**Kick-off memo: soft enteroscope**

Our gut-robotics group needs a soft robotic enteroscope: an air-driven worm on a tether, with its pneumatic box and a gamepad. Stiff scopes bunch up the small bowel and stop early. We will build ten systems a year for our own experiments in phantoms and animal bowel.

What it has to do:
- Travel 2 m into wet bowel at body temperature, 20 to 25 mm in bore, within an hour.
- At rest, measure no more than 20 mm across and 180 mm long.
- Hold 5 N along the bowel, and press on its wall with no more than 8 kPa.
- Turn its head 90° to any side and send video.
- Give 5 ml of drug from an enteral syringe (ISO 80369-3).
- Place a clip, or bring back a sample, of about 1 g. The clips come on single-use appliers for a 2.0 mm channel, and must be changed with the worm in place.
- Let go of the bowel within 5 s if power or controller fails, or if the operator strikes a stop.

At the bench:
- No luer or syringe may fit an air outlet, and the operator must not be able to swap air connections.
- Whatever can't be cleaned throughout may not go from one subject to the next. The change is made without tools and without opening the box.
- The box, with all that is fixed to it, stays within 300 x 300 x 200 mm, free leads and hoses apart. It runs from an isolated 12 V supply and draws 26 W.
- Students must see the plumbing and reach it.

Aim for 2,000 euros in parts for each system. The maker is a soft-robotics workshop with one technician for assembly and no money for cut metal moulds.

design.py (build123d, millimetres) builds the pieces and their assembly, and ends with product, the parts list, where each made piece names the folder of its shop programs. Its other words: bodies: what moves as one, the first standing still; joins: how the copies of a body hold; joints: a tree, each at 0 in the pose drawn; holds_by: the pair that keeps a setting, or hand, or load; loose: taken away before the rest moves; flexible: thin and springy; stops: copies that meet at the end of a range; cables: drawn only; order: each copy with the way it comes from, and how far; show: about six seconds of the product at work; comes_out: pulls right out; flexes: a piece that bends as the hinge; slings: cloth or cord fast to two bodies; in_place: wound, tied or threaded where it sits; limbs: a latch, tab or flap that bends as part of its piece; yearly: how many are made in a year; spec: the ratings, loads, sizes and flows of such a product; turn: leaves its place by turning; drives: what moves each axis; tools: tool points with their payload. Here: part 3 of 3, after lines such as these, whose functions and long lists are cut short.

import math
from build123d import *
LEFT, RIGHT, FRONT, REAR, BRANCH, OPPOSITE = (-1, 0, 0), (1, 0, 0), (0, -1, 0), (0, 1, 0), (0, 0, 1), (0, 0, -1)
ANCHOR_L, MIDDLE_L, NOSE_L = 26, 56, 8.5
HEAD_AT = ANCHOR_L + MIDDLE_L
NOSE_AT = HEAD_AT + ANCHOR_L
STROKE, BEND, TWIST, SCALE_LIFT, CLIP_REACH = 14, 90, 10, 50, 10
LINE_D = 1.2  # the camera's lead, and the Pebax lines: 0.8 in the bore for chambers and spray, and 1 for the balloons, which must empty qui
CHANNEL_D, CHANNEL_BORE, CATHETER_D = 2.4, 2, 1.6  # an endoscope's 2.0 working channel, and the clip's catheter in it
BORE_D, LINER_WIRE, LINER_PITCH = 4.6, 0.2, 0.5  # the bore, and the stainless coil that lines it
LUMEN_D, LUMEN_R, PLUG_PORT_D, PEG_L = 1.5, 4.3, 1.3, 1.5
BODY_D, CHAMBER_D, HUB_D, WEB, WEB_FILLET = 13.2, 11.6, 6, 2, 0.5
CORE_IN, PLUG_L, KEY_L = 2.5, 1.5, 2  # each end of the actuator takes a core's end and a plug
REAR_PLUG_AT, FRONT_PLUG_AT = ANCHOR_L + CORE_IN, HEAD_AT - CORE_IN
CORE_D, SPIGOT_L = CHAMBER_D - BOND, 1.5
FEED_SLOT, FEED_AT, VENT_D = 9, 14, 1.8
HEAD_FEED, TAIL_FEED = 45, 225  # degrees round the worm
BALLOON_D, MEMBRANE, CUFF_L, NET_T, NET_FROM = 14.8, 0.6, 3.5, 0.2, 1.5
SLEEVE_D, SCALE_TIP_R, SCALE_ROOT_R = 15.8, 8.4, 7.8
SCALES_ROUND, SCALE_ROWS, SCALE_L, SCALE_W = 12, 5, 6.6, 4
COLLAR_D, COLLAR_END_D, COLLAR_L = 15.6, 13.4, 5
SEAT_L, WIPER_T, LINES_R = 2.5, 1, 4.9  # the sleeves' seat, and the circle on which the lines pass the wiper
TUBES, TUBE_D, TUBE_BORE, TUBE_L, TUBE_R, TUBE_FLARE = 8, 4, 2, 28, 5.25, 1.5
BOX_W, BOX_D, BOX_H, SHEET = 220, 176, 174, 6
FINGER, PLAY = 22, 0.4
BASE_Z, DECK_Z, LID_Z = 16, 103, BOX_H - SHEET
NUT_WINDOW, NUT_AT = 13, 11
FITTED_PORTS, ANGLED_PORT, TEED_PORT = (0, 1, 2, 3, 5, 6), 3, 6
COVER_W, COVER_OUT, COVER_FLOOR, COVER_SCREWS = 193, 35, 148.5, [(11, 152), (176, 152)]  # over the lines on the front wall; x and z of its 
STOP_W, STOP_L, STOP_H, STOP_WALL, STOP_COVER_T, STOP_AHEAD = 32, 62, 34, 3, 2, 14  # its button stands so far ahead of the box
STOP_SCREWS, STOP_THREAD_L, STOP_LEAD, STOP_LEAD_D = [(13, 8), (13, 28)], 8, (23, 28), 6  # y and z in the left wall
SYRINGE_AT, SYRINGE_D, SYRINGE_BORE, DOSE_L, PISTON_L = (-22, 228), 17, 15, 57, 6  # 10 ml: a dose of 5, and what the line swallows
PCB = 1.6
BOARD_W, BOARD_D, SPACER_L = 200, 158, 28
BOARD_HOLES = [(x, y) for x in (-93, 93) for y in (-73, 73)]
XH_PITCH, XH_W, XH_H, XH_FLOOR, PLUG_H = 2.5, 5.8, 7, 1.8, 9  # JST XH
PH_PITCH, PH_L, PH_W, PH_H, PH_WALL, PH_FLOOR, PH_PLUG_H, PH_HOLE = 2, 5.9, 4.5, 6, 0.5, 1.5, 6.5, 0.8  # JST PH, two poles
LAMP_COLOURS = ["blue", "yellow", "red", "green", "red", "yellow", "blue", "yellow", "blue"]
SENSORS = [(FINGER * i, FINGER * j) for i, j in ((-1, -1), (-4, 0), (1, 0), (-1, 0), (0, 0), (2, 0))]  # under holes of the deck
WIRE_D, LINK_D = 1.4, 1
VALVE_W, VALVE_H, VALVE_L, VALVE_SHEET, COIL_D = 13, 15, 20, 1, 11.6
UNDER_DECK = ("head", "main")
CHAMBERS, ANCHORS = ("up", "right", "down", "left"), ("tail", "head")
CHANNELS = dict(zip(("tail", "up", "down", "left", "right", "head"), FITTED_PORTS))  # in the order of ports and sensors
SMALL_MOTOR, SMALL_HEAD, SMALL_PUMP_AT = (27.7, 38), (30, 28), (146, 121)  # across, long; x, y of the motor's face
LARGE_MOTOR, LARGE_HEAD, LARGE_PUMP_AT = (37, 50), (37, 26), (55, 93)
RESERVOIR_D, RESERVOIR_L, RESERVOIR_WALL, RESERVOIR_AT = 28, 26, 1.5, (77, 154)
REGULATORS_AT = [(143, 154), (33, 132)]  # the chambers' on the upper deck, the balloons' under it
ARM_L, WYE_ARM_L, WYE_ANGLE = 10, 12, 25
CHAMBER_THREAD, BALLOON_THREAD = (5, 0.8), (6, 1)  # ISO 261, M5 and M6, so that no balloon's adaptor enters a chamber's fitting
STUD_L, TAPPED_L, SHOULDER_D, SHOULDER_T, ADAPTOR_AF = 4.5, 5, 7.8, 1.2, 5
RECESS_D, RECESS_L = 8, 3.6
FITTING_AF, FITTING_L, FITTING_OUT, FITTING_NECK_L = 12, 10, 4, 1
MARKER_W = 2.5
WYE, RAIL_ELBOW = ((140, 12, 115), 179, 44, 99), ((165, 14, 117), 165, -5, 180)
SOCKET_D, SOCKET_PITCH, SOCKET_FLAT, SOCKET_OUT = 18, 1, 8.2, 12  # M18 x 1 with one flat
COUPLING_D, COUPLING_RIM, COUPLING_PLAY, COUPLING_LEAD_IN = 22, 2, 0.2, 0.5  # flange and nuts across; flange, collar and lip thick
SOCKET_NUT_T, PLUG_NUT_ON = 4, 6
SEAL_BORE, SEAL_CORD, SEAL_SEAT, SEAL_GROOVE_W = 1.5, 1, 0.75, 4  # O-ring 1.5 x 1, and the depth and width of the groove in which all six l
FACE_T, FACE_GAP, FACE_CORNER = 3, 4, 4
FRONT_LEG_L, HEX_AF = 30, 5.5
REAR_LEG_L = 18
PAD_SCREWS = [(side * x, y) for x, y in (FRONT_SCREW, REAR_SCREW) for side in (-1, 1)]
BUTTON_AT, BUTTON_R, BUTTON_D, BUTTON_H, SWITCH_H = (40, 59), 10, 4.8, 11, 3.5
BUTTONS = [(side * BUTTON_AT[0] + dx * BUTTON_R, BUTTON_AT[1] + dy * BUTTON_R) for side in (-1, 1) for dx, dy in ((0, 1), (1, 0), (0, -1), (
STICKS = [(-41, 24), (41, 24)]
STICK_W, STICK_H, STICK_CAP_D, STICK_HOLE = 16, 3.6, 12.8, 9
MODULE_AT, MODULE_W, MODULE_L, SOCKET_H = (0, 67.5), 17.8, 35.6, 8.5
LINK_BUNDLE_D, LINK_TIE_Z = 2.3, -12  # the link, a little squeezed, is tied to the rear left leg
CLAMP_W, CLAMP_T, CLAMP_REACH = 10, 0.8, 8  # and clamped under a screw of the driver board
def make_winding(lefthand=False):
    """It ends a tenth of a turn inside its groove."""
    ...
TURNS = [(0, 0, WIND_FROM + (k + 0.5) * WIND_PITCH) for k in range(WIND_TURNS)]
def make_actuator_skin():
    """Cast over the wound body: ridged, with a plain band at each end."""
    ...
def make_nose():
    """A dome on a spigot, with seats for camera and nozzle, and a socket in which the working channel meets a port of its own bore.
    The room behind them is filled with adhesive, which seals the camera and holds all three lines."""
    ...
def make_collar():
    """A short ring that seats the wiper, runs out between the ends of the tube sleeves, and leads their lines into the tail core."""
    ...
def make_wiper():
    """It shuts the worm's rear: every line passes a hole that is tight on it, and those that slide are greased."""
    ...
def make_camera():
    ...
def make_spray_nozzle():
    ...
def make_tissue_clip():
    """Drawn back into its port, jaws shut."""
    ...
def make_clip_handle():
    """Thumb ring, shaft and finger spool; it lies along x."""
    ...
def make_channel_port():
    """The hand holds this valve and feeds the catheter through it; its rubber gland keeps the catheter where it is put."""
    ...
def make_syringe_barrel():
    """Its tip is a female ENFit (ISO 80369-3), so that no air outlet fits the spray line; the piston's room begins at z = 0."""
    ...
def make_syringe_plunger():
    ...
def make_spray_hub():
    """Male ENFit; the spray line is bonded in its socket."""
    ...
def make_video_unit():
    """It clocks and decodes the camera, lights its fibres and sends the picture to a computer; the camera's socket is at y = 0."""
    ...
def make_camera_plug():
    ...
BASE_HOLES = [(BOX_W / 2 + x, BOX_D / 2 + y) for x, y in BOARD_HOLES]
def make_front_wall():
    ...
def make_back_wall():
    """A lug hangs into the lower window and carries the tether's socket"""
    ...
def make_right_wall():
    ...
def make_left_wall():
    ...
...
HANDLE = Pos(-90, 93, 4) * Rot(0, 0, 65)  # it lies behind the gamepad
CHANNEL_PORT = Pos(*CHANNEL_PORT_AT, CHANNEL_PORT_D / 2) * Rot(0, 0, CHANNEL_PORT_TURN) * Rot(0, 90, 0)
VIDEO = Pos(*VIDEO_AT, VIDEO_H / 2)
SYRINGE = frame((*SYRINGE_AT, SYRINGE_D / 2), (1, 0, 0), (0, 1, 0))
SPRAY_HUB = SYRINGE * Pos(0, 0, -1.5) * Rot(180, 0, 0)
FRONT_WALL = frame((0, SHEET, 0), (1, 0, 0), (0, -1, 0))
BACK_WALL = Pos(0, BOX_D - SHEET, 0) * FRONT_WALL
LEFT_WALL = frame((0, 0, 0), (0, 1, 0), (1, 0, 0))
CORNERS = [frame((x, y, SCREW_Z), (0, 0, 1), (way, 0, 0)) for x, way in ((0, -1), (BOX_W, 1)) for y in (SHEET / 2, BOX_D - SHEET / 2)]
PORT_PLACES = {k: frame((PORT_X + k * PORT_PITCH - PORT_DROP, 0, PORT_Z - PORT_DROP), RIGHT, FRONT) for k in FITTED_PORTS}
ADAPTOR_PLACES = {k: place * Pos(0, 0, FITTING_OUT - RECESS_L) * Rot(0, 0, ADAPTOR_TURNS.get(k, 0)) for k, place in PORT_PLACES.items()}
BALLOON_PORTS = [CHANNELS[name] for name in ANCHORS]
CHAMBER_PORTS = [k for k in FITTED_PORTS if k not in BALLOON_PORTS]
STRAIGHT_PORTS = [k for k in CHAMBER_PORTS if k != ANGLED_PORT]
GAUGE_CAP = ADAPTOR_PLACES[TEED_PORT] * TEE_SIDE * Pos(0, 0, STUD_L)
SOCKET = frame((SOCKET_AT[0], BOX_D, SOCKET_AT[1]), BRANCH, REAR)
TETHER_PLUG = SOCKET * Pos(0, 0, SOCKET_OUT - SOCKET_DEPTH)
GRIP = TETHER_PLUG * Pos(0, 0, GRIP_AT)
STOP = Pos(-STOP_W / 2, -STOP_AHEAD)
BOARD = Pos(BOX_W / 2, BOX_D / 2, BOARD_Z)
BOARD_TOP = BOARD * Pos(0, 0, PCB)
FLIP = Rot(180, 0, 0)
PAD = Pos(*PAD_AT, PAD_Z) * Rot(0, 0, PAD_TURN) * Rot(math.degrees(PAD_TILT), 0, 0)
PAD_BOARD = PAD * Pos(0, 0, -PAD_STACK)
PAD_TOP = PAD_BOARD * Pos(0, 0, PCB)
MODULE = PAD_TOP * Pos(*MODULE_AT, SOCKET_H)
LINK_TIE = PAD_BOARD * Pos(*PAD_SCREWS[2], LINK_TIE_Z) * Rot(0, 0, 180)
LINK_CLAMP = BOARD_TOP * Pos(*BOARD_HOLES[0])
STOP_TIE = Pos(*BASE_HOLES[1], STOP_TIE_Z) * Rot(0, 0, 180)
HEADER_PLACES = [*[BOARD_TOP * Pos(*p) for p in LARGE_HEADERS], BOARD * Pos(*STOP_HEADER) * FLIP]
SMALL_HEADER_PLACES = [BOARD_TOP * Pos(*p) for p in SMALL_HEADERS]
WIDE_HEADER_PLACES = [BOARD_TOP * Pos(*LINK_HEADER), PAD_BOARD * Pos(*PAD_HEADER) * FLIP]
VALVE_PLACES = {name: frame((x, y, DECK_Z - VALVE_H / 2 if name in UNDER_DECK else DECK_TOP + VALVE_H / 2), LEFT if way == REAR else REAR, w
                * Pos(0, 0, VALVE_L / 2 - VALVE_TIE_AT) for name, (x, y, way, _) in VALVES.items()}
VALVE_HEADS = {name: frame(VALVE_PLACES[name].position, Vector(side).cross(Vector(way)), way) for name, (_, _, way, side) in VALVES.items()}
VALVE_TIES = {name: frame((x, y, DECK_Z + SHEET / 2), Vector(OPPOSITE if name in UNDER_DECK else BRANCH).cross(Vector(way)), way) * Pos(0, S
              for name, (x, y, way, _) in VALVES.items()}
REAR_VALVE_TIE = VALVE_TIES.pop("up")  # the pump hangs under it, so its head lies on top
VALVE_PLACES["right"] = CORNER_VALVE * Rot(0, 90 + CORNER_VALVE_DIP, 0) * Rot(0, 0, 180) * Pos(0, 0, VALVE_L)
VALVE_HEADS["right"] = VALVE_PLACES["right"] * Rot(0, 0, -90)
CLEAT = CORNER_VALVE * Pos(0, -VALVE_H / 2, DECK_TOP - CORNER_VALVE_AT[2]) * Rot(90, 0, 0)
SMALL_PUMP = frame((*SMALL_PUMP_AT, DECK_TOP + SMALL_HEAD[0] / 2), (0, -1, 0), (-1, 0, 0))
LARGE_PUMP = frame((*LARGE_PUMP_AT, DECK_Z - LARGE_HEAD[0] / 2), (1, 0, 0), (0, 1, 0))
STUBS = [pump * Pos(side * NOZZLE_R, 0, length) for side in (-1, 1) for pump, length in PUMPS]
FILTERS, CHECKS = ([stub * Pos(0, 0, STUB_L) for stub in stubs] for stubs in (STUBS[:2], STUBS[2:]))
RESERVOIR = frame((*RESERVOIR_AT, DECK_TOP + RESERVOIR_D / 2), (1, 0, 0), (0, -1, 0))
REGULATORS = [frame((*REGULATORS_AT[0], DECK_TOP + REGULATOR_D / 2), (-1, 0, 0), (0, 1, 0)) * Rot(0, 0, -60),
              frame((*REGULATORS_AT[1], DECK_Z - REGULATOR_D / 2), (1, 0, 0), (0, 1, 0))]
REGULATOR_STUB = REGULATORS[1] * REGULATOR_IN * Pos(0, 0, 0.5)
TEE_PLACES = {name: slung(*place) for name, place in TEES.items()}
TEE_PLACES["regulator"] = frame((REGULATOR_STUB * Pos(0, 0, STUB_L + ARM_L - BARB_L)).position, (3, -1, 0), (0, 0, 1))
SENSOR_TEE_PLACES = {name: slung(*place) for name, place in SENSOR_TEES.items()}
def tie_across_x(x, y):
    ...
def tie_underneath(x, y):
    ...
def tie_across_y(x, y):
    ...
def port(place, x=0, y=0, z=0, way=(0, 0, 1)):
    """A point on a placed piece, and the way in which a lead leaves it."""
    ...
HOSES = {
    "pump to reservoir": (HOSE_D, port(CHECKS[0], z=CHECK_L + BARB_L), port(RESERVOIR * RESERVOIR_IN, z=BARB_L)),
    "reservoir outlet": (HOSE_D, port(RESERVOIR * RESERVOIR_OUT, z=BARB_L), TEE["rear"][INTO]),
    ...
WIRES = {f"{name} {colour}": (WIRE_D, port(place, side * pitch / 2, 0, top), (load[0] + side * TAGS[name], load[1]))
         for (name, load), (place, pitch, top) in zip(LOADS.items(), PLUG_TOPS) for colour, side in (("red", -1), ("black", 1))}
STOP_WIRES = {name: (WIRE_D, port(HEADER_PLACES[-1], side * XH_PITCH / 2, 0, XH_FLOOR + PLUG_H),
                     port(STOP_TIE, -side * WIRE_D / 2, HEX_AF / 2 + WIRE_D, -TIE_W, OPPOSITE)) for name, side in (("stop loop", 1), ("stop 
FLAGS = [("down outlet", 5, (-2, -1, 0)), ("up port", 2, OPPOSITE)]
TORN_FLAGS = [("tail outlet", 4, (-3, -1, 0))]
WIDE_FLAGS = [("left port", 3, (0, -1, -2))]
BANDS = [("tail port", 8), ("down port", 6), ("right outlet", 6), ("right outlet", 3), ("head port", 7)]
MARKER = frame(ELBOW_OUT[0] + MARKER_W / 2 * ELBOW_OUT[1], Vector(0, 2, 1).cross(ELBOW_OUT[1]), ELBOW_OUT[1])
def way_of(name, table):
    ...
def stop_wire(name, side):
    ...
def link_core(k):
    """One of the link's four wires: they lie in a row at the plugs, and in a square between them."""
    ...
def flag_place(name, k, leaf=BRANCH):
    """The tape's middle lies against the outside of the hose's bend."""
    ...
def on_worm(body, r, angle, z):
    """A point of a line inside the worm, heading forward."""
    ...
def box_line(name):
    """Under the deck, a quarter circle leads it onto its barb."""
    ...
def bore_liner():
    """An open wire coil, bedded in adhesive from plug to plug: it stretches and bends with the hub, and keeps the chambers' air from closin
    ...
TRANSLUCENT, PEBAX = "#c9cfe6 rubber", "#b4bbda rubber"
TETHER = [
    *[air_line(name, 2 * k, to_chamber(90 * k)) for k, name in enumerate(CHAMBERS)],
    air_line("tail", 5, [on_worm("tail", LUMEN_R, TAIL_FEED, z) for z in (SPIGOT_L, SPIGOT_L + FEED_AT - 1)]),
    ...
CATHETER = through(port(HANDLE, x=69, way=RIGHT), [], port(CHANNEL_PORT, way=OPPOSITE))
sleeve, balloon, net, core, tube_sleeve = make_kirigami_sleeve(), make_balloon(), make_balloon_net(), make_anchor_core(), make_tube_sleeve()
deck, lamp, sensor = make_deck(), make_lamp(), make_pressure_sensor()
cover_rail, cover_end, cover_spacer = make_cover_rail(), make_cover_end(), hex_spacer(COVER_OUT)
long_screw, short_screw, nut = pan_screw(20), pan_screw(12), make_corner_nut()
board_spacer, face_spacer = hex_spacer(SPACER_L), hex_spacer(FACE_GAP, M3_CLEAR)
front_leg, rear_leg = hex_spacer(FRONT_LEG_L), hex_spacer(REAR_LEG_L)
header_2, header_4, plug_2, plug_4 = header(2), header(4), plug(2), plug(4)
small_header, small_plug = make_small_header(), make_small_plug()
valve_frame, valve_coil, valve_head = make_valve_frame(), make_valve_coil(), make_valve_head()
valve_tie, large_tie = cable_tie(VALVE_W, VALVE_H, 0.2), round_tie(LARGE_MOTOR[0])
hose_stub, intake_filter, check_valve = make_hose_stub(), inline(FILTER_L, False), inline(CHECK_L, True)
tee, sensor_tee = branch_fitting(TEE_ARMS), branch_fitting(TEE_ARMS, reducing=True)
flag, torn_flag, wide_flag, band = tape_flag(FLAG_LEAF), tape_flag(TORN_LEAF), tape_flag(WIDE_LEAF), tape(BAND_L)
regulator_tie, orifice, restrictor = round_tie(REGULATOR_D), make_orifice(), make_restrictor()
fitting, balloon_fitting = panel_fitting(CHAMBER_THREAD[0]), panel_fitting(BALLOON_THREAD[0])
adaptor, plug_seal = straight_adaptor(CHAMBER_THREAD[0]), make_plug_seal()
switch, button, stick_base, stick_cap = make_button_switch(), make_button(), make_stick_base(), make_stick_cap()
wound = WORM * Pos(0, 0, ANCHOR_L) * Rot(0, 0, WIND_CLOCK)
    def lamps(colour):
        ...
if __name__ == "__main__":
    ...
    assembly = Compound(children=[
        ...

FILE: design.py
        wound * Pos(TURNS[0]) * make_winding(),  # Right-hand winding-1
        wound * Pos(TURNS[0]) * make_winding(lefthand=True),  # Left-hand winding-1
        wound * make_actuator_skin(),  # Actuator skin-1
        WORM * Pos(0, 0, SPIGOT_L) * Rot(0, 0, TAIL_FEED) * core,  # Anchor core-1
        WORM * Pos(0, 0, FRONT_PLUG_AT) * Rot(0, 0, HEAD_FEED) * core,  # Anchor core-2
        *[WORM * Pos(0, 0, z) * balloon for z in (0, HEAD_AT)],  # Balloon
        *[WORM * Pos(0, 0, z + NET_FROM) * net for z in (0, HEAD_AT)],  # Balloon net
        *[WORM * Pos(0, 0, z) * sleeve for z in (0, HEAD_AT)],  # Kirigami sleeve
        NOSE * make_nose(),  # Nose-1
        TOOL_PLACES["camera"] * make_camera(),  # Camera-1
        TOOL_PLACES["spray"] * make_spray_nozzle(),  # Spray nozzle-1
        TOOL_PLACES["clip"] * make_tissue_clip(),  # Tissue clip-1
        WORM * make_collar(),  # Collar-1
        WORM * Pos(0, 0, SEAT_L - COLLAR_L) * make_wiper(),  # Wiper-1
        *[place * tube_sleeve for place in TUBE_PLACES],  # Tube sleeve
        HANDLE * make_clip_handle(),  # Clip handle-1
        CHANNEL_PORT * make_channel_port(),  # Channel port-1
        SYRINGE * make_syringe_barrel(),  # Syringe barrel-1
        SYRINGE * Pos(0, 0, DOSE_L) * make_syringe_plunger(),  # Syringe plunger-1
        SPRAY_HUB * make_spray_hub(),  # Spray hub-1
        VIDEO * make_video_unit(),  # Video unit-1
        VIDEO * make_camera_plug(),  # Camera plug-1
        TETHER_PLUG * make_tether_plug(),  # Tether plug-1
        SOCKET * Pos(0, 0, SOCKET_OUT - PLUG_NUT_ON) * make_plug_nut(),  # Plug nut-1
        *[TETHER_PLUG * place * Pos(0, 0, SEAL_SEAT / 2) * plug_seal for place in WAY_PLACES.values()],  # Plug seal
        GRIP * make_tether_grip(),  # Tether grip-1

        FRONT_WALL * make_front_wall(),  # Front wall-1
        BACK_WALL * make_back_wall(),  # Back wall-1
        LEFT_WALL * make_left_wall(),  # Left wall-1
        Pos(BOX_W - SHEET, 0, 0) * LEFT_WALL * make_right_wall(),  # Right wall-1
        *[Pos(0, 0, z) * deck for z in (BASE_Z, DECK_Z)],  # Deck
        Pos(0, 0, LID_Z) * make_lid(),  # Lid-1
        FRONT_WALL * Pos(0, 0, SHEET + COVER_OUT) * make_cover_face(),  # Cover face-1
        *[Pos(0, -COVER_OUT, z) * cover_rail for z in (COVER_FLOOR - SHEET, BOX_H)],  # Cover rail
        *[Pos(x, -COVER_OUT, COVER_FLOOR) * LEFT_WALL * cover_end for x in (0, COVER_W - SHEET)],  # Cover end
        *[FRONT_WALL * Pos(*p, SHEET) * cover_spacer for p in COVER_SCREWS],  # Cover spacer
        *[FRONT_WALL * Pos(*p, z) * turn * short_screw for z, turn in ((0, FLIP), (2 * SHEET + COVER_OUT, Pos())) for p in COVER_SCREWS],  # Cover screw
        *[place * long_screw for place in CORNERS],  # Corner screw
        *[place * Pos(0, 0, -NUT_AT) * FLIP * nut for place in CORNERS],  # Corner nut
        *[PORT_PLACES[k] * fitting for k in CHAMBER_PORTS],  # Panel fitting
        *[PORT_PLACES[k] * balloon_fitting for k in BALLOON_PORTS],  # Balloon fitting
        *[ADAPTOR_PLACES[k] * adaptor for k in STRAIGHT_PORTS],  # Chamber adaptor
        ADAPTOR_PLACES[CHANNELS["tail"]] * straight_adaptor(BALLOON_THREAD[0]),  # Balloon adaptor-1
        ADAPTOR_PLACES[ANGLED_PORT] * make_angled_adaptor(),  # Angled adaptor-1
        ADAPTOR_PLACES[TEED_PORT] * make_gauge_tee(),  # Gauge tee-1
        GAUGE_CAP * make_gauge_cap(),  # Gauge cap-1
        SOCKET * make_tether_socket(),  # Tether socket-1
        SOCKET * hex_spacer(SOCKET_NUT_T, SOCKET_D, COUPLING_D),  # Socket nut-1
        STOP * make_stop_case(),  # Stop case-1
        STOP * Pos(0, 0, STOP_H) * make_stop_cover(),  # Stop cover-1
        STOP * Pos(0, 0, STOP_H) * make_stop_switch(),  # Stop switch-1
        *[LEFT_WALL * Pos(*p, SHEET) * short_screw for p in STOP_SCREWS],  # Stop screw
        STOP_TIE * leg_tie(2 * WIRE_D),  # Stop tie-1

        BOARD * make_driver_board(),  # Driver board-1
        *[BOARD * Pos(*p, -SPACER_L) * board_spacer for p in BOARD_HOLES],  # Board spacer
        LINK_CLAMP * make_link_clamp(),  # Link clamp-1
        *[BOARD_TOP * Pos(*p, z) * short_screw for p, z in zip(BOARD_HOLES, (2 * CLAMP_T, 0, 0, 0))],  # Board screw
        *[Pos(*p, BASE_Z) * FLIP * short_screw for p in BASE_HOLES],  # Base screw
        *[place * header_2 for place in HEADER_PLACES],  # Header
        *[place * Pos(0, 0, XH_FLOOR) * plug_2 for place in HEADER_PLACES],  # Plug
        *[place * small_header for place in SMALL_HEADER_PLACES],  # Small header
        *[place * Pos(0, 0, PH_FLOOR) * small_plug for place in SMALL_HEADER_PLACES[:-1]],  # Small plug
        *[place * header_4 for place in WIDE_HEADER_PLACES],  # Wide header
        *[place * Pos(0, 0, XH_FLOOR) * plug_4 for place in WIDE_HEADER_PLACES],  # Wide plug
        *lamps("blue"),  # Blue lamp
        *lamps("yellow"),  # Yellow lamp
        *lamps("red"),  # Red lamp
        *lamps("green"),  # Green lamp
        *[BOARD_TOP * Pos(*p) * sensor for name, p in zip(CHANNELS, SENSORS) if name in CHAMBERS],  # Pressure sensor
        *[BOARD_TOP * Pos(*p) * sensor for name, p in zip(CHANNELS, SENSORS) if name in ANCHORS],  # Balloon sensor

        *[place * valve_frame for place in VALVE_PLACES.values()],  # Valve frame
        *[place * valve_coil for place in VALVE_PLACES.values()],  # Valve coil
        *[place * valve_head for place in VALVE_HEADS.values()],  # Valve head
        *[VALVE_HEADS[name] * SIDE_BARB * orifice for name in CHAMBERS],  # Orifice
        *[VALVE_HEADS[name] * END_BARB * restrictor for name in ANCHORS],  # Restrictor
        *[place * valve_tie for place in VALVE_TIES.values()],  # Valve tie
        REAR_VALVE_TIE * cable_tie(VALVE_W, VALVE_H, 0.2, head_on_top=True),  # Rear valve tie-1
        CLEAT * make_valve_cleat(),  # Valve cleat-1
        SMALL_PUMP * pump_motor(*SMALL_MOTOR),  # Chamber pump motor-1
        SMALL_PUMP * pump_head(*SMALL_HEAD, 6),  # Chamber pump head-1
        tie_across_y(6 * FINGER, SMALL_PUMP_AT[1]) * cable_tie(SMALL_HEAD[0], SMALL_HEAD[0], 6),  # Chamber pump tie-1
        LARGE_PUMP * pump_motor(*LARGE_MOTOR),  # Balloon pump motor-1
        LARGE_PUMP * pump_head(*LARGE_HEAD, 12),  # Balloon pump head-1
        *[tie_underneath(LARGE_PUMP_AT[0], k * FINGER) * large_tie for k in (3, 4)],  # Balloon pump tie
        *[place * hose_stub for place in (*STUBS, REGULATOR_STUB)],  # Hose stub
        *[place * intake_filter for place in FILTERS],  # Intake filter
        CHECKS[0] * check_valve,  # Chamber relief valve-1
        CHECKS[1] * check_valve,  # Balloon relief valve-1
        RESERVOIR * make_reservoir(),  # Reservoir-1
        tie_across_x(*RESERVOIR_AT) * round_tie(RESERVOIR_D),  # Reservoir tie-1
        REGULATORS[0] * make_regulator(),  # Chamber regulator-1
        REGULATORS[1] * make_regulator(knob=True),  # Balloon regulator-1
        *[place * regulator_tie for place in (tie_across_x(*REGULATORS_AT[0]), tie_underneath(*REGULATORS_AT[1]))],  # Regulator tie
        *[place * tee for place in TEE_PLACES.values()],  # Tee
        *[place * sensor_tee for place in SENSOR_TEE_PLACES.values()],  # Reducing tee
        slung(*WYE) * branch_fitting(WYE_ARMS, WYE_ARM_L, reducing=True),  # Wye-1
        slung(*RAIL_ELBOW) * branch_fitting(ELBOW_ARMS),  # Hose elbow-1
        *[flag_place(*where) * flag for where in FLAGS],  # Tape flag
        *[flag_place(*where) * torn_flag for where in TORN_FLAGS],  # Torn tape flag
        *[flag_place(*where) * wide_flag for where in WIDE_FLAGS],  # Wide tape flag
        *[flag_place(*where) * band for where in BANDS],  # Tape band
        MARKER * make_hose_marker(),  # Hose marker-1

        PAD * Pos(0, 0, -FACE_T) * make_gamepad_face(),  # Gamepad face-1
        PAD_BOARD * make_gamepad_board(),  # Gamepad board-1
        *[PAD * Pos(*p) * long_screw for p in PAD_SCREWS],  # Gamepad screw
        *[PAD_TOP * Pos(*p) * face_spacer for p in PAD_SCREWS],  # Face spacer
        *[PAD_BOARD * Pos(*p, -FRONT_LEG_L) * front_leg for p in PAD_SCREWS[:2]],  # Front leg
        *[PAD_BOARD * Pos(*p, -REAR_LEG_L) * rear_leg for p in PAD_SCREWS[2:]],  # Rear leg
        LINK_TIE * leg_tie(LINK_BUNDLE_D),  # Link tie-1
        *[PAD_TOP * Pos(*p) * switch for p in BUTTONS],  # Button switch
        *[PAD_TOP * Pos(*p, SWITCH_H) * button for p in BUTTONS],  # Button
        *[PAD_TOP * Pos(*p) * stick_base for p in STICKS],  # Stick base
        *[PAD_TOP * Pos(*p, STICK_H) * stick_cap for p in STICKS],  # Stick cap
        PAD_TOP * Pos(*MODULE_AT) * make_processor_socket(),  # Processor socket-1
        MODULE * make_processor_board(),  # Processor board-1
        MODULE * Pos(0, 0, PCB) * make_processor_chip(),  # Processor chip-1
        MODULE * Pos(0, MODULE_L / 2 - 1.8, PCB) * make_processor_usb(),  # Processor USB socket-1
    ])


# ================================================================ The product
def copies(name, count):
    return [f"{name}-{k}" for k in range(1, count + 1)]


def made(name, material, finish):
    return {name: {"folder": name.lower().replace(" ", "_"), "material": material, "finish": finish}}


def bought(name, what, material, finish, grams, **more):
    return {name: {"bought": what, "material": material, "finish": finish, "grams": grams, **more}}


def thread(male, d, pitch, z0, z1, place=Pos()):
    return [{"male": male, "d": d, "pitch": pitch, "from": list(port(place, z=z0)[0]), "to": list(port(place, z=z1)[0])}]


def spacer(name, length, grams):
    return bought(name, f"nylon hex spacer M3 x {length}, tapped through", "PA6", "#8f97a8 plastic", grams, threads=thread(False, 3, 0.5, 0, length))


def put(names, way, travel=30):
    return {"put": [names] if isinstance(names, str) else list(names), "from": list(way), "travel": travel}


def way_in(place, local=(0, 0, 1)):
    return list(port(place, way=local)[1])


def in_worm(r, angle, z):
    return on_worm("", r, angle, z)[1]

def scale_limbs(end, copy, at):
    """The scales that a balloon raises, in three bands on top and on each flank; the underside presses on the floor."""
    limbs, half = [], SLEEVE_D / 2 * math.sin(math.radians(40))
    for side, angle in (("top", 0), ("right", 90), ("left", -90)):
        for band, name in enumerate(("rear", "middle", "front")):
            root = ANCHOR_L / 2 + (band - 0.5) * SCALE_L
            corners = [Vector(x, y, z).rotate(Axis.Z, angle) for x, y, z in ((half + 0.1, -half, root - SCALE_L + 0.1), (SCALE_TIP_R + 1, half, root))]
            limbs.append({"name": f"{end} anchor" if (side, name) == ("top", "middle") else f"{end} {side} {name}", "of": copy,
                          "box": [[pick(values) for values in zip(*corners)] for pick in (min, max)],
                          "at": in_worm(SCALE_TIP_R, angle, at + root), "axis": way_in(WORM * Rot(0, 0, angle), (0, -1, 0)), "range": [0, SCALE_LIFT]})
    return limbs


def anchors(tail, head):
    return {limb["name"]: SCALE_LIFT * lift for limbs, lift in ((TAIL_SCALES, tail), (HEAD_SCALES, head)) for limb in limbs}


TAIL_SCALES, HEAD_SCALES = scale_limbs("tail", "Kirigami sleeve-1", 0), scale_limbs("head", "Kirigami sleeve-2", HEAD_AT)
AHEAD, BACK, PAD_UP = list(WORM_AHEAD), list(-WORM_AHEAD), way_in(PAD)
PAD_DOWN = [-v for v in PAD_UP]
MIDDLE = in_worm(0, 0, ANCHOR_L + MIDDLE_L / 2)

# The body is Shore 00-50 silicone (shear modulus 47 kPa), the skin 00-30 (39 kPa). 31 kPa in all four chambers gives the stroke.
# One chamber gives the full bend at 73 kPa, with the head's weight (1.2 N mm), channel and lines (35 N mm2) and the clip's catheter,
# whose tip is a bare coil (20 N mm2, and bought no stiffer). A load of 1 g at the tip takes 8 kPa more, and the rail has 85.
# Pressure ends the actuator's ranges; at relief in all four chambers it would stretch by 70, to 2.6 times its length, and the rubber bears 10 times.
# The balloons are 00-30: a free anchor reaches 25 across at 6 kPa, and 30 at 7, where its net locks. The operator sets their rail
# between 6 and 9 kPa. At 9 an anchor presses on the bowel with 5.1 kPa in a bore of 25 and 5.4 in one of 20; at relief with 6.7 and 6.9,
# and with 8 in a stricture of 18. Clinical balloons work at 5.6 kPa and alarm at 8.2. The anchor's 3 N on the wall hold 1 N by a wet
# friction of 0.35 alone, before the raised scales catch; 2 m of tether weigh 0.3 N.
# Plugs, sleeves and wiper are 10A; cores, nose and collar 50A. A regulator holds each rail, and a fixed relief valve backs it up.
CHAMBER_MPA, BALLOON_MPA, FILL_SECONDS = 0.085, 0.009, 4
CHAMBER_RELIEF, BALLOON_RELIEF = 0.09 / CHAMBER_MPA, 0.0105 / BALLOON_MPA
# Threads and liner fix both diameters and the rubber between them passes the pressure on, so a chamber pushes over a quarter of that ring.
CHAMBER_AREA = math.pi * (BODY_D ** 2 - BORE_D ** 2) / 16
CHAMBER_ARM = (BODY_D ** 3 - BORE_D ** 3) / (BODY_D ** 2 - BORE_D ** 2) / 3 * math.sin(math.pi / 4) / (math.pi / 4)
PUSH = 4 * CHAMBER_AREA * CHAMBER_MPA
BENDING = CHAMBER_AREA * CHAMBER_MPA * CHAMBER_ARM / 1000
LIFTING = BALLOON_MPA * SCALE_L ** 2 / 2 * CORE_D / 1000

VALVE = "three-way solenoid valve 12 V 0.1 A, 100 kPa, 5 ms, for pulsed duty, side port common, vents when off"
STOP_UNIT = "emergency stop switch 24 V 3 A in its case with two M3 inserts, mushroom head, twist to release"
SYRINGE_UNIT = "enteral syringe 10 ml, ENFit"
PLUG_UNIT = "keyed six-way air tube coupling for 1.2 mm tube, free half with captive M18 x 1 nut"
SMALL = "diaphragm air pump with 385 motor 12 V 0.5 A, 120 kPa, 3 l/min"
LARGE = "diaphragm air pump with 545 motor and flux ring 12 V 0.8 A, 60 kPa, 8 l/min"
PROCESSOR = "Teensy 3.2 processor module on its socket strips"
KEY, STICK = "tactile switch 6 x 6 with round cap, 11 high, 50 mA", "two-axis thumb slide joystick, 10k"
TAN, WHITE, BLACK, OPAL = "#b3a68e rubber", "white plastic", "black plastic", "#dcdcf0 plastic"
LAMP_NAMES = [f"{colour.title()} lamp-{k + 1}" for colour in dict.fromkeys(LAMP_COLOURS) for k in range(LAMP_COLOURS.count(colour))]
ON_DRIVER = [*copies("Header", 6), *copies("Small header", 4), "Wide header-1", *LAMP_NAMES, *copies("Pressure sensor", 4), *copies("Balloon sensor", 2)]
PLUGGED = [*zip(copies("Plug", 7), copies("Header", 7)), *zip(copies("Small plug", 3), copies("Small header", 3)), *zip(copies("Wide plug", 2), copies("Wide header", 2))]
FITTINGS = [*copies("Panel fitting", 4), *copies("Balloon fitting", 2)]
ADAPTORS = [*copies("Chamber adaptor", 3), "Balloon adaptor-1", "Angled adaptor-1", "Gauge tee-1"]
TAPPED, STUD = (FITTING_OUT - RECESS_L, FITTING_OUT - RECESS_L - TAPPED_L), (0, -STUD_L)
TAPES = [*copies("Tape flag", len(FLAGS)), *copies("Torn tape flag", len(TORN_FLAGS)), *copies("Wide tape flag", len(WIDE_FLAGS)), *copies("Tape band", len(BANDS))]
VALVE_FRAMES = dict(zip(VALVE_PLACES, copies("Valve frame", len(VALVE_PLACES))))
TIED = [*[(f"Valve tie-{k}", VALVE_FRAMES[name]) for k, name in enumerate(VALVE_TIES, 1)], ("Rear valve tie-1", VALVE_FRAMES["up"]),
        ("Chamber pump tie-1", "Chamber pump head-1"), ("Reservoir tie-1", "Reservoir-1"),
        *zip(copies("Regulator tie", 2), ("Chamber regulator-1", "Balloon regulator-1")),
        *[(tie, "Balloon pump motor-1") for tie in copies("Balloon pump tie", 2)]]
GAMEPAD = [*[f"{name}-1" for name in ("Gamepad face", "Gamepad board", "Processor socket", "Processor board", "Processor chip", "Processor USB socket")],
           *[copy for name, count in (("Gamepad screw", 4), ("Face spacer", 4), ("Front leg", 2), ("Rear leg", 2), ("Button switch", 8), ("Button", 8),
                                      ("Stick base", 2), ("Stick cap", 2)) for copy in copies(name, count)], "Wide header-2", "Wide plug-2", "Link tie-1"]
PUMP_HEADS, CAPSULES = ["Chamber pump head-1", "Balloon pump head-1"], [*copies("Intake filter", 2), "Chamber relief valve-1", "Balloon relief valve-1"]
TOOLS = ["Camera-1", "Spray nozzle-1"]
WINDINGS = ["Right-hand winding-1", "Left-hand winding-1"]

product = {
    "name": "Robotic soft enteroscope system",
    "yearly": 10,
    "pieces": {
        **made("Actuator body", "silicone", TAN), **made("Actuator skin", "silicone", TAN),
        **made("Rear plug", "silicone", TAN), **made("Front plug", "silicone", TAN),
        **made("Anchor core", "silicone", "white rubber"), **made("Balloon", "silicone", "#2f8f6c rubber"),
        **made("Kirigami sleeve", "silicone", "#45bf98 rubber"), **made("Nose", "silicone", "#7fa3a8 rubber"),
        **made("Collar", "silicone", TRANSLUCENT), **made("Tube sleeve", "silicone", TRANSLUCENT), **made("Wiper", "silicone", TRANSLUCENT),
        **bought("Balloon net", "knitted polyester tube 15 mm, opens to 29 mm", "cord", "#2f8f6c fabric", 0.05),
        **bought("Right-hand winding", "aramid thread 0.4 mm", "cord", "#b89b55 fabric", 0.15),
        **bought("Left-hand winding", "aramid thread 0.4 mm, second length", "cord", "#b89b55 fabric", 0.15),
        **bought("Camera", "single-use micro video camera 1.7 mm, 3.3 V 25 mW, with two light fibres in its lead", "glass", BLACK, 0.03),
        **bought("Spray nozzle", "catheter swirl spray tip 1.7 mm with check valve", "stainless steel 316", "stainless steel", 0.06),
        **bought("Tissue clip", "single-use endoscopic tissue clip 1.7 mm on a bare-coil catheter, 20 N mm2 at most, for a 2.0 channel", "stainless steel 316", "stainless steel", 0.05),
        **bought("Clip handle", "handle of the endoscopic clip applier", "PC", "clear", 6),
        **bought("Channel port", "Tuohy-Borst valve for a 2.0 channel", "PC", "clear", 0.8),
        **bought("Syringe barrel", SYRINGE_UNIT, "PP", OPAL, 3.6), **bought("Syringe plunger", SYRINGE_UNIT, "PP", "#7a4fb0 plastic", 2.7),
        **bought("Spray hub", "male ENFit connector for 1.2 mm tube", "ABS", "#7a4fb0 plastic", 0.5),
        **bought("Video unit", "USB video bridge for the micro camera with dimmable fibre light source, 5 V 0.3 A", "ABS", BLACK, 18),
        **bought("Camera plug", "keyed plug of the micro camera's lead", "ABS", BLACK, 1.3),
        **bought("Tether plug", PLUG_UNIT, "ABS", WHITE, 2.7),
        **bought("Plug nut", PLUG_UNIT, "ABS", WHITE, 1.4, threads=thread(False, SOCKET_D, SOCKET_PITCH, 0, PLUG_NUT_DEPTH)),
        "Plug seal": {"bought": f"ORING {SEAL_BORE}x{SEAL_CORD}", "material": "silicone", "finish": TRANSLUCENT},

        **made("Front wall", "acrylic", "clear"), **made("Back wall", "acrylic", "clear"), **made("Left wall", "acrylic", "clear"),
        **made("Right wall", "acrylic", "clear"), **made("Deck", "acrylic", "clear"), **made("Lid", "acrylic", "clear"),
        **made("Cover face", "acrylic", "clear"), **made("Cover rail", "acrylic", "clear"), **made("Cover end", "acrylic", "clear"),
        **spacer("Cover spacer", COVER_OUT, 0.75),
        "Cover screw": {"bought": "ISO7045 M3x12", "finish": "blackened steel"},
        "Corner screw": {"bought": "ISO7045 M3x20", "finish": "blackened steel"},
        "Corner nut": {"bought": "ISO10511 M3", "finish": "zinc steel"},
        **bought("Panel fitting", "female M5 air fitting with 4 mm barb", "PA6", WHITE, 1.2, threads=thread(False, *CHAMBER_THREAD, *TAPPED)),
        **bought("Balloon fitting", "female M6 air fitting with 4 mm barb", "PA6", WHITE, 1.2, threads=thread(False, *BALLOON_THREAD, *TAPPED)),
        **bought("Chamber adaptor", "male M5 air fitting with barb for 0.8 mm bore", "PP", WHITE, 0.25, threads=thread(True, *CHAMBER_THREAD, *STUD)),
        **bought("Balloon adaptor", "male M6 air fitting with barb for 1 mm bore", "PP", WHITE, 0.3, threads=thread(True, *BALLOON_THREAD, *STUD)),
        **bought("Angled adaptor", "angled male M5 air fitting with barb for 0.8 mm bore", "PP", WHITE, 0.5, threads=thread(True, *CHAMBER_THREAD, *STUD)),
        **bought("Gauge tee", "tee with two male M6 ends and a barb for 1 mm bore", "PP", WHITE, 0.7, threads=[
            *thread(True, *BALLOON_THREAD, *STUD), *thread(True, *BALLOON_THREAD, STUD_L, 0, TEE_SIDE)]),
        **bought("Gauge cap", "blanking cap M6", "PP", WHITE, 0.4, threads=thread(False, *BALLOON_THREAD, *STUD)),
        **bought("Tether socket", "keyed six-way air tube coupling with barbs for 0.8 to 1 mm bore, panel half M18 x 1", "acetal (POM)", WHITE, 5.5,
                 threads=thread(True, SOCKET_D, SOCKET_PITCH, -SHEET / 2, SOCKET_OUT)),
        **bought("Socket nut", "nylon panel nut M18 x 1", "PA6", WHITE, 0.75, threads=thread(False, SOCKET_D, SOCKET_PITCH, 0, SOCKET_NUT_T)),
        **bought("Stop case", STOP_UNIT, "ABS", BLACK, 22, threads=[
            {"male": False, "d": 3, "pitch": 0.5, "from": on_stop_flank(*screw), "to": on_stop_flank(*screw, STOP_THREAD_L)} for screw in STOP_SCREWS]),
        **bought("Stop cover", STOP_UNIT, "ABS", "#e2c21c plastic", 4), **bought("Stop switch", STOP_UNIT, "PA6", "#c0281e plastic", 14),
        "Stop screw": {"bought": "ISO7045 M3x12", "finish": "blackened steel"},

        **made("Driver board", "FR4", "#0f6b3c plastic"),
        **spacer("Board spacer", SPACER_L, 0.6),
        "Board screw": {"bought": "ISO7045 M3x12", "finish": "blackened steel"},
        **bought("Link clamp", "nylon P-clip for a 2.4 mm cable", "PA6", OPAL, 0.3),
        "Base screw": {"bought": "ISO7045 M3x12", "finish": "blackened steel"},
        **bought("Header", "JST XH header, 2 poles, 3 A", "PA6", WHITE, 0.25), **bought("Plug", "JST XH plug, 2 poles, 3 A", "PA6", WHITE, 0.2),
        **bought("Small header", "JST PH header, 2 poles, 2 A", "PA6", WHITE, 0.12), **bought("Small plug", "JST PH plug, 2 poles, 2 A", "PA6", WHITE, 0.1),
        **bought("Wide header", "JST XH header, 4 poles, 3 A", "PA6", WHITE, 0.4), **bought("Wide plug", "JST XH plug, 4 poles, 3 A", "PA6", WHITE, 0.35),
        **{f"{colour.title()} lamp": {"bought": f"{colour} indicator LED, 5 mm, 20 mA", "material": "PC", "finish": f"{shade} plastic", "grams": 0.3}
           for colour, shade in (("blue", "#2c55c8"), ("yellow", "#a9c23f"), ("red", "#9c1414"), ("green", "#2f9e52"))},
        **bought("Pressure sensor", "amplified gauge pressure sensor, DIP-6, 150 kPa, 3.3 V", "PPS-GF40", BLACK, 0.8),
        **bought("Balloon sensor", "amplified gauge pressure sensor, DIP-6, 25 kPa, 3.3 V", "PPS-GF40", BLACK, 0.8),

        **bought("Valve frame", VALVE, "steel DC01", "zinc steel", 7), **bought("Valve coil", VALVE, "copper", "#23238c plastic", 7),
        **bought("Valve head", VALVE, "acetal (POM)", BLACK, 1), **made("Valve cleat", "acrylic", "clear"),
        **bought("Chamber pump motor", SMALL, "steel DC01", "zinc steel", 70), **bought("Chamber pump head", SMALL, "ABS", "#e6e4da plastic", 22),
        **bought("Balloon pump motor", LARGE, "steel DC01", "zinc steel", 170), **bought("Balloon pump head", LARGE, "ABS", "#e6e4da plastic", 35),
        **made("Hose stub", "silicone", TRANSLUCENT), **made("Tether grip", "silicone", TRANSLUCENT),
        **bought("Intake filter", "barbed air filter 10 mm", "PP", WHITE, 0.8),
        **bought("Chamber relief valve", "barbed check valve with fixed relief, 90 kPa", "PP", WHITE, 1.4),
        **bought("Balloon relief valve", "barbed check valve with fixed relief, 10.5 kPa", "PP", "#8fb4d8 plastic", 1.4),
        **bought("Chamber regulator", "miniature back-pressure regulator, locked at 85 kPa", "acetal (POM)", WHITE, 6),
        **bought("Balloon regulator", "miniature back-pressure regulator, 6 to 9 kPa between the stops of its click-in knob", "acetal (POM)", "#8fb4d8 plastic", 7),
        **bought("Orifice", "press-in flow orifice 0.2 mm", "brass C360", "brass", 0.07),
        **bought("Restrictor", "press-in capillary flow restrictor 0.25 x 6 mm", "brass C360", "brass", 0.16),
        **bought("Reservoir", "air reservoir 11 ml with two barbs, 100 kPa", "PP", WHITE, 5),
        **{name: {"bought": f"nylon cable tie 2.5 x {length}", "material": "PA6", "finish": OPAL, "grams": 0.3, "flexible": True}
           for name, length in (("Link tie", 60), ("Stop tie", 70), ("Rear valve tie", 90), ("Valve tie", 100), ("Regulator tie", 120),
                                ("Reservoir tie", 140), ("Chamber pump tie", 160), ("Balloon pump tie", 200))},
        **bought("Tee", "barbed tee for 4 mm hose", "PP", WHITE, 0.3),
        **bought("Reducing tee", "barbed reducing tee, 4 mm run and 1.5 mm branch", "PP", WHITE, 0.3),
        **bought("Wye", "barbed reducing wye, 4 mm arms and 1.5 mm stem", "PP", WHITE, 0.35),
        **bought("Hose elbow", "barbed elbow for 4 mm hose", "PP", WHITE, 0.25),
        **bought("Hose marker", "tag ring for 5 mm hose", "PVC", "#e2dc3c plastic", 0.05),
        **{name: {"bought": f"tag of vinyl tape, {length} mm long", "material": "PVC", "finish": "#f08c1e plastic", "grams": 0.05}
           for name, length in (("Tape flag", 25), ("Torn tape flag", 26), ("Wide tape flag", 36), ("Tape band", 16))},

        **made("Gamepad face", "acrylic", OPAL), **made("Gamepad board", "FR4", "copper"),
        "Gamepad screw": {"bought": "ISO7045 M3x20", "finish": "blackened steel"},
        **bought("Face spacer", "nylon spacer 3.2 x 4", "PA6", BLACK, 0.1),
        **spacer("Front leg", FRONT_LEG_L, 0.65), **spacer("Rear leg", REAR_LEG_L, 0.4),
        **bought("Button switch", KEY, "PA6", BLACK, 0.25), **bought("Button", KEY, "PA6", "#3a52b8 plastic", 0.1),
        **bought("Stick base", STICK, "PA6", BLACK, 1.6), **bought("Stick cap", STICK, "ABS", "#25273a plastic", 0.4),
        **bought("Processor socket", PROCESSOR, "PBT-GF30", BLACK, 2), **bought("Processor board", PROCESSOR, "FR4", "#4f93ac paint", 2.4),
        **bought("Processor chip", PROCESSOR, "bakelite", "#70769c plastic", 0.3), **bought("Processor USB socket", PROCESSOR, "stainless steel 304", "stainless steel", 0.2),
    },
    "bodies": {
        "frame": ["Front wall-1"],
        "tail": ["Rear plug-1", "Anchor core-1", "Balloon-1", "Balloon net-1", "Kirigami sleeve-1", "Collar-1", "Wiper-1", *copies("Tube sleeve", TUBES)],
        "middle": ["Actuator body-1"],
        "head": ["Front plug-1", "Anchor core-2", "Balloon-2", "Balloon net-2", "Kirigami sleeve-2", "Nose-1", *TOOLS],
        "plunger": ["Syringe plunger-1"],
        "clip": ["Tissue clip-1"],
        "gamepad": GAMEPAD,
    },
    # In the worm, glue is silicone adhesive. Balloons and sleeves are bonded at their cuffs only, where it soaks through
    # the ends of the net that they shut in; each fixed line is bonded in its lumen.
    "joins": [
        *[[name, "Actuator body-1", "glue"] for name in ("Rear plug-1", "Front plug-1", *copies("Anchor core", 2))],
        ["Rear plug-1", "Anchor core-1", "glue"], ["Front plug-1", "Anchor core-2", "glue"],
        *[["Actuator skin-1", name, "overmould"] for name in ("Actuator body-1", *WINDINGS)],
        *[[f"{name}-{k}", f"Balloon-{k}", "glue"] for k in (1, 2) for name in ("Anchor core", "Kirigami sleeve")],
        *[["Actuator skin-1", name, "glue"] for name in copies("Balloon", 2)],
        ["Nose-1", "Balloon-2", "glue"], ["Nose-1", "Anchor core-2", "glue"], ["Collar-1", "Balloon-1", "glue"],
        *[[tool, "Nose-1", "glue"] for tool in TOOLS],
        *[[name, "Collar-1", "glue"] for name in ("Wiper-1", *copies("Tube sleeve", TUBES))],
        *[["Lid-1", wall, "rests"] for wall in ("Front wall-1", "Back wall-1", "Right wall-1")],
        *[[name, "Cover face-1", "glue"] for name in (*copies("Cover rail", 2), *copies("Cover end", 2))],
        *[[end, rail, "glue"] for end in copies("Cover end", 2) for rail in copies("Cover rail", 2)],
        # The fittings and the corner valve's yoke are roughened and bonded with clear epoxy; the cleat, annealed, with acrylic cement.
        *[[name, "Front wall-1", "glue"] for name in FITTINGS],
        *[["Valve cleat-1", name, "glue"] for name in ("Deck-2", "Valve frame-7")],
        ["Tether grip-1", "Tether plug-1", "press"],
        *[[*pair, "press"] for pair in PLUGGED],
        ["Spray hub-1", "Syringe barrel-1", "press"], ["Camera plug-1", "Video unit-1", "press"],
        *[[insert, f"Valve head-{[*VALVE_HEADS].index(name) + 1}", "press"] for insert, name in zip((*copies("Orifice", 4), *copies("Restrictor", 2)), CHAMBERS + ANCHORS)],
        *[[name, "Driver board-1", "solder"] for name in (*ON_DRIVER, "Header-7")],
        *[[name, "Gamepad board-1", "solder"] for name in (*copies("Button switch", 8), *copies("Stick base", 2), "Processor socket-1", "Wide header-2")],
        *[[tie, held, "tie"] for tie, part in TIED for held in (part, "Deck-2")],
        ["Link tie-1", "Rear leg-1", "tie"], ["Stop tie-1", "Board spacer-2", "tie"],
        *[[stub, barbed, "press"] for stub, *ends in zip(copies("Hose stub", 4), 2 * PUMP_HEADS, CAPSULES) for barbed in ends],
        *[["Hose stub-5", barbed, "press"] for barbed in ("Balloon regulator-1", "Tee-6")],
    ],
    "joints": [
        # Nothing guides the worm: crawl is the way that its strokes add up to, as far as the tether reaches
        {"name": "crawl", "type": "slide", "on": "frame", "moves": "tail", "at": in_worm(0, 0, 0), "axis": AHEAD, "range": [0, 2000], "loose": True},
        {"name": "extend", "type": "slide", "on": "tail", "moves": "middle", "at": MIDDLE, "axis": AHEAD, "range": [0, STROKE], "flexes": "Actuator body-1", "holds_by": "load"},
        {"name": "bend", "type": "ball", "on": "middle", "moves": "head", "at": MIDDLE, "axis": AHEAD,
         "range": {"tilt": [-BEND, BEND], "lean": [-BEND, BEND], "turn": [-TWIST, TWIST]}, "flexes": "Actuator body-1"},
        # The operator holds the channel's port and feeds the catheter through it, and the clip leaves the nose; a spent applier is
        # drawn out and a new one fed in the same way. The jaws are drawn shut and stay so
        {"name": "clip", "type": "slide", "on": "head", "moves": "clip", "at": list(TOOL_PLACES["clip"].position), "axis": AHEAD, "range": [0, CLIP_REACH],
         "comes_out": True},
        {"name": "spray", "type": "slide", "on": "frame", "moves": "plunger", "at": list(SYRINGE.position), "axis": [0, -1, 0], "range": [0, DOSE_L],
         "holds_by": ["Syringe plunger-1", "Syringe barrel-1"]},
        # The gamepad only leans on the box; the operator takes it any way that its link reaches
        {"name": "pick up", "type": "slide", "on": "frame", "moves": "gamepad", "at": list(PAD.position), "axis": [0, -2, 1], "range": [0, 800], "loose": True},
    ],
    "stops": [{"joint": "spray", "at": at, "between": ["Syringe plunger-1", "Syringe barrel-1"]} for at in (0, DOSE_L)],
    # Each balloon swells its whole sleeve, and all sixty scales stand up
    "limbs": [*TAIL_SCALES, *HEAD_SCALES],
    # The threads and the skin over them run from tail to head, and never hang slack: bedded on the actuator body, they stretch and bend with it
    "slings": [[name, "tail", "head"] for name in (*WINDINGS, "Actuator skin-1")],
    # The drive is the air in chambers and balloons; by names the pieces that it moves apart, and rated is its push before the rubber takes its share
    "drives": [
        {"joint": "extend", "by": ["Anchor core-1", "Actuator body-1"], "rated": PUSH, "peak": CHAMBER_RELIEF * PUSH, "speed": 30},
        {"joint": "bend.tilt", "with": "bend.lean", "by": ["Actuator body-1", "Front plug-1"], "rated": BENDING, "peak": CHAMBER_RELIEF * BENDING, "speed": 180},
        {"joint": "bend.lean", "with": "bend.tilt", "by": ["Actuator body-1", "Anchor core-2"], "rated": BENDING, "peak": CHAMBER_RELIEF * BENDING, "speed": 180},
        *[{"joint": f"{end} anchor", "by": [f"Balloon-{k}", f"{end} anchor"], "rated": LIFTING, "peak": BALLOON_RELIEF * LIFTING, "speed": SCALE_LIFT / FILL_SECONDS}
          for k, end in enumerate(ANCHORS, 1)],
    ],
    "tools": [{"on": "Nose-1", "at": in_worm(0, 0, NOSE_AT + NOSE_L), "payload_kg": 0.001}],
    # 12 V, 3 A: isolated adapter, jack on the driver board (reached through the back window), 3 A resettable fuse.
    #   Switched 12 V, 2 A: through the emergency stop (yellow leads) and the watchdog's transistor to all ten headers. Without it both pumps
    #   stop and every valve vents. The watchdog drops 0.1 s after the processor's last beat, or with the stop, and turns the PWM expander
    #   off as well; it stays off until the operator presses start on the gamepad.
    #   Headers 1 to 9, each on a 5 A low-side transistor with a flyback diode, a lamp and a red and black pair. The six large ones: valves down, up,
    #   tail, head, left and right, 0.1 A each. The four small ones: balloon pump 0.8 A (run at a third of its speed), main valve 0.1 A,
    #   chamber pump 0.5 A, and a spare.
    # 5 V, 0.5 A: step-down module; it feeds the gamepad through the four-wire link (5 V, ground, SDA, SCL).
    #   The processor's own USB supply is cut at its solder bridge.
    # 3.3 V, 0.1 A: regulator; it feeds the PWM expander, the watchdog, the converter and six pressure sensors.
    # USB, 5 V, 0.3 A: the video unit, and through its lead in the tether the camera.
    #   The light is made in the unit, so the tip takes 25 mW and stands 3 K over the tissue.
    # Air: filter, pump, check and relief valve, (reservoir,) regulator, (main valve,) tees, (restrictor,) a valve's end barb; from its side
    #   barb (through an orifice) past a sensor's tee to its fitting in the front wall, and through an adaptor and a line to the tether's socket.
    #   The fittings are, from the left: tail balloon, chambers up, down, left and right, head balloon. Their adaptors are screwed in on
    #   PTFE tape and stay with the box. The operator makes one air connection, the plug, which goes in one way only; no air joint is a luer.
    #   Without current a valve shuts its supply and vents its line: an anchor is down in 2.4 s, or in 3.6 s from its full size.
    #   Chamber valves pulse at 40 Hz; behind the orifice that leaves 0.7 kPa of ripple, for 0.15 l/min each.
    #   Balloon valves are on or off. Behind the restrictor, a sensor reads the rail's pressure only when no air flows: at 9 kPa it reads
    #   6 to 8 while the anchor fills (4 ml in 4 s), and 4.7 if it is torn, when 2 ml a second pass at most. The controller sums the flow
    #   from that drop; the rail's pressure it takes from the other, full anchor. If a fill ends under 1.5 ml (a kinked line, a stricture) or
    #   passes 10 ml (a leak; the net holds 8), it vents everything, stops the pumps and flashes the gamepad's lights.
    # Spray: by hand from the syringe, with no air behind it: 42 N on the plunger give 0.4 ml a second. The line is primed with 1.4 ml.
    # Worm and tether, with six-way plug, grip, spray hub, camera plug, channel port, clip, grasping forceps and syringe, are one set for single use: slits, nets and
    #   sleeves can't be cleaned. It is packed and sterilised with ethylene oxide, and thrown away after one patient, whom the box never touches.
    # The working channel is PTFE, expanded and soft where it runs in the worm, and etched where it is bonded.
    "cables": [
        *[{"d": HOSES[name][0], "finish": TRANSLUCENT, "through": way_of(name, HOSES)} for name in HOSES],
        *[{"d": WIRE_D, "finish": "#b3202a plastic" if name.endswith("red") else BLACK, "through": way_of(name, WIRES)} for name in WIRES],
        *[{"d": WIRE_D, "finish": "#c9c93c plastic", "through": stop_wire(name, side)} for name, side in zip(STOP_WIRES, (1, -1))],
        *[{"d": LINK_D, "finish": "#252a7a plastic", "through": link_core(k)} for k in range(4)],
        *[{"d": LINE_D, "finish": PEBAX, "through": box_line(name)} for name in CHANNELS],
        *[{"d": d, "finish": PEBAX, "through": points} for d, points in TETHER],
        {"d": CATHETER_D, "finish": "stainless steel", "through": CATHETER},
        {"d": LINER_WIRE, "finish": "stainless steel", "through": bore_liner()},
    ],
    "order": [
        put("Back wall-1", (0, 0, 1)), put("Tether socket-1", FRONT), put("Socket nut-1", REAR),
        {"group": "lower deck", "steps": [
            put("Deck-1", (0, 0, 1)), put(copies("Board spacer", 4), (0, 0, 1)), put(copies("Base screw", 4), (0, 0, -1)),
            {"group": "board", "steps": [
                put("Driver board-1", (0, 0, 1)), put(ON_DRIVER, (0, 0, 1)), put("Header-7", (0, 0, -1)),
                put([*copies("Plug", 6), *copies("Small plug", 3), "Wide plug-1"], (0, 0, 1)), put("Plug-7", (0, 0, -1))]},
            put("@board", (0, 0, 1)), put("Link clamp-1", (0, 0, 1)), put(copies("Board screw", 4), (0, 0, 1)),
            {"put": ["Stop tie-1"], "in_place": "tied"}]},
        put("@lower deck", (0, -1, 0), 200),

        {"group": "upper deck", "steps": [
            put("Deck-2", (0, 0, 1)), put("Valve cleat-1", (0, 0, 1)),
            *[put([f"Valve {part}-{k}" for part in ("frame", "coil", "head")], (0, 0, -1 if name in UNDER_DECK else 1)) for k, name in enumerate(VALVE_PLACES, 1)],
            *[put(f"Orifice-{k}", way_in(VALVE_HEADS[name] * SIDE_BARB), 10) for k, name in enumerate(CHAMBERS, 1)], put(copies("Restrictor", 2), RIGHT, 10),
            put(["Chamber pump motor-1", "Chamber pump head-1"], (0, 0, 1), 40), put(["Balloon pump motor-1", "Balloon pump head-1"], (0, 0, -1), 45),
            *[put(names[k::2], way) for k, way in enumerate((LEFT, (0, 1, 0))) for names in (copies("Hose stub", 4), CAPSULES)],
            put(["Reservoir-1", "Chamber regulator-1"], (0, 0, 1), 40),
            *[put(name, (0, 0, -1), 40) for name in ("Balloon regulator-1", "Hose stub-5", "Tee-6")],
            *[{"put": [tie], "in_place": "tied"} for tie, _ in TIED]]},
        put("@upper deck", (0, -1, 0), 200),
        # Branch fittings, tape and marker go in on their hoses, which alone hold them
        put(["Tee-1", "Tee-2", "Tee-3", "Reducing tee-2", "Reducing tee-3", "Reducing tee-4", "Wye-1", "Hose elbow-1"], (0, 0, 1), 70),
        put(["Tee-4", "Reducing tee-1", "Reducing tee-5"], FRONT, 70), put("Tee-5", RIGHT, 90),
        {"put": TAPES, "in_place": "wound"}, {"put": ["Hose marker-1"], "path": [way_in(MARKER, (0, 0, MARKER_W)), [0, 0, 70]]},
        {"group": "front", "steps": [
            put("Front wall-1", (0, 0, 1)), put(FITTINGS, FRONT), put(ADAPTORS, FRONT), put("Gauge cap-1", way_in(GAUGE_CAP, OPPOSITE), 10),
            put(copies("Cover spacer", 2), FRONT), put(copies("Cover screw", 2), REAR)]},
        put("@front", (0, -1, 0), 40),
        {"group": "left side", "steps": [
            put("Left wall-1", (0, 0, 1)), put(["Stop case-1", "Stop cover-1", "Stop switch-1"], (-1, 0, 0)), put(copies("Stop screw", 2), (1, 0, 0))]},
        put("@left side", (-1, 0, 0)), put("Right wall-1", (1, 0, 0)),
        put(["Corner nut-1", "Corner nut-3"], (0, -1, 0)), put(["Corner nut-2", "Corner nut-4"], (0, 1, 0)),
        put(["Corner screw-1", "Corner screw-2"], (-1, 0, 0)), put(["Corner screw-3", "Corner screw-4"], (1, 0, 0)),
        put("Lid-1", (0, 0, 1)),
        {"group": "cover", "steps": [
            put("Cover face-1", (0, 0, 1)), put(copies("Cover end", 2), REAR), put("Cover rail-1", OPPOSITE), put("Cover rail-2", BRANCH)]},
        put("@cover", FRONT, 45), put(["Cover screw-3", "Cover screw-4"], FRONT),
        {"group": "gamepad", "steps": [
            put("Gamepad board-1", PAD_UP),
            *[put([f"Button switch-{k}", f"Button-{k}"], PAD_UP) for k in range(1, 9)],
            *[put(f"Stick base-{k}", PAD_UP) for k in (1, 2)],
            put([f"Processor {part}-1" for part in ("socket", "board", "chip", "USB socket")], PAD_UP),
            put("Wide header-2", PAD_DOWN), put("Wide plug-2", PAD_DOWN),
            put(copies("Face spacer", 4), PAD_UP), put("Gamepad face-1", PAD_UP), put(copies("Stick cap", 2), PAD_UP),
            put(copies("Gamepad screw", 4), PAD_UP), put([*copies("Front leg", 2), *copies("Rear leg", 2)], PAD_DOWN),
            {"put": ["Link tie-1"], "in_place": "tied"}]},
        put("@gamepad", (0, -1, 0), 60),
        # The liner goes in with the plugs, and the lines are threaded through cores, collar, wiper and sleeves as each of these goes on
        {"group": "worm", "steps": [
            put("Actuator body-1", (0, 0, 1)),
            *[{"put": [winding], "in_place": "wound"} for winding in WINDINGS], {"put": ["Actuator skin-1"], "in_place": "poured"},
            put("Rear plug-1", BACK), put("Front plug-1", AHEAD),
            *[put(f"{name}-{k}", way) for k, way in ((1, BACK), (2, AHEAD)) for name in ("Anchor core", "Balloon", "Balloon net", "Kirigami sleeve")],
            put("Collar-1", BACK), put("Wiper-1", BACK), *[put(name, BACK) for name in copies("Tube sleeve", TUBES)],
            {"group": "tip", "steps": [put("Nose-1", AHEAD), put(TOOLS, BACK)]}, put("@tip", AHEAD),
            put("Tissue clip-1", BACK, 150)]},
        put("@worm", (0, 0, 1)),
        # The worm's air lines are drawn through the grip and bonded in the plug before the set is packed; it goes onto the finished box from outside.
        {"group": "tether end", "steps": [
            put(["Tether plug-1", "Plug nut-1"], (0, 0, 1)), put("Tether grip-1", REAR), put(copies("Plug seal", 6), FRONT, 10)]},
        put("@tether end", REAR),
        put(["Clip handle-1", "Channel port-1", "Video unit-1"], (0, 0, 1)), put(["Syringe barrel-1", "Syringe plunger-1"], (0, 0, 1)),
        put("Camera plug-1", (0, 1, 0), 15), put("Spray hub-1", (0, -1, 0), 10),
    ],
    "show": [
        {"light": True, "seconds": 0.2},
        *[step for stride in (1, 2) for step in (
            {"move": anchors(1, 0), "seconds": 0.4}, {"move": {"extend": STROKE}, "seconds": 0.5},
            {"move": anchors(0, 1), "seconds": 0.4}, {"move": {"extend": 0, "crawl": stride * STROKE}, "seconds": 0.5})],
        {"move": anchors(1, 0), "seconds": 0.4},
        {"move": {"bend.lean": -55}, "seconds": 0.6}, {"move": {"bend.lean": 0, "bend.tilt": 55}, "seconds": 0.7},
        {"move": {"bend.lean": 45, "bend.tilt": 0}, "seconds": 0.7}, {"move": {"clip": CLIP_REACH, "spray": 2}, "seconds": 0.4},
        {"move": {"clip": 0, "bend.lean": 0, **anchors(0, 0)}, "seconds": 0.5},
    ],
    "spec": {
        "grams": 2270,
        "volts": 12, "watts": 26,
        "flows": [
            *[{"of": "air", "bar": 10 * CHAMBER_MPA, "in": in_worm(LUMEN_R, angle, SPIGOT_L + 1), "out": in_worm(LUMEN_R, angle, FRONT_PLUG_AT - PLUG_L - KEY_L - 2), "bore": 0.7} for angle in (0, 90, 180, 270)],
            *[{"of": "air", "bar": 10 * BALLOON_MPA, "in": in_worm(LUMEN_R, angle, z + FEED_SLOT + 1), "out": in_worm(CORE_D / 2 + 0.4, angle + 90, z + FEED_AT), "bore": 0.7}
              for angle, z in ((TAIL_FEED, SPIGOT_L), (HEAD_FEED, FRONT_PLUG_AT))],
        ],
    },
}
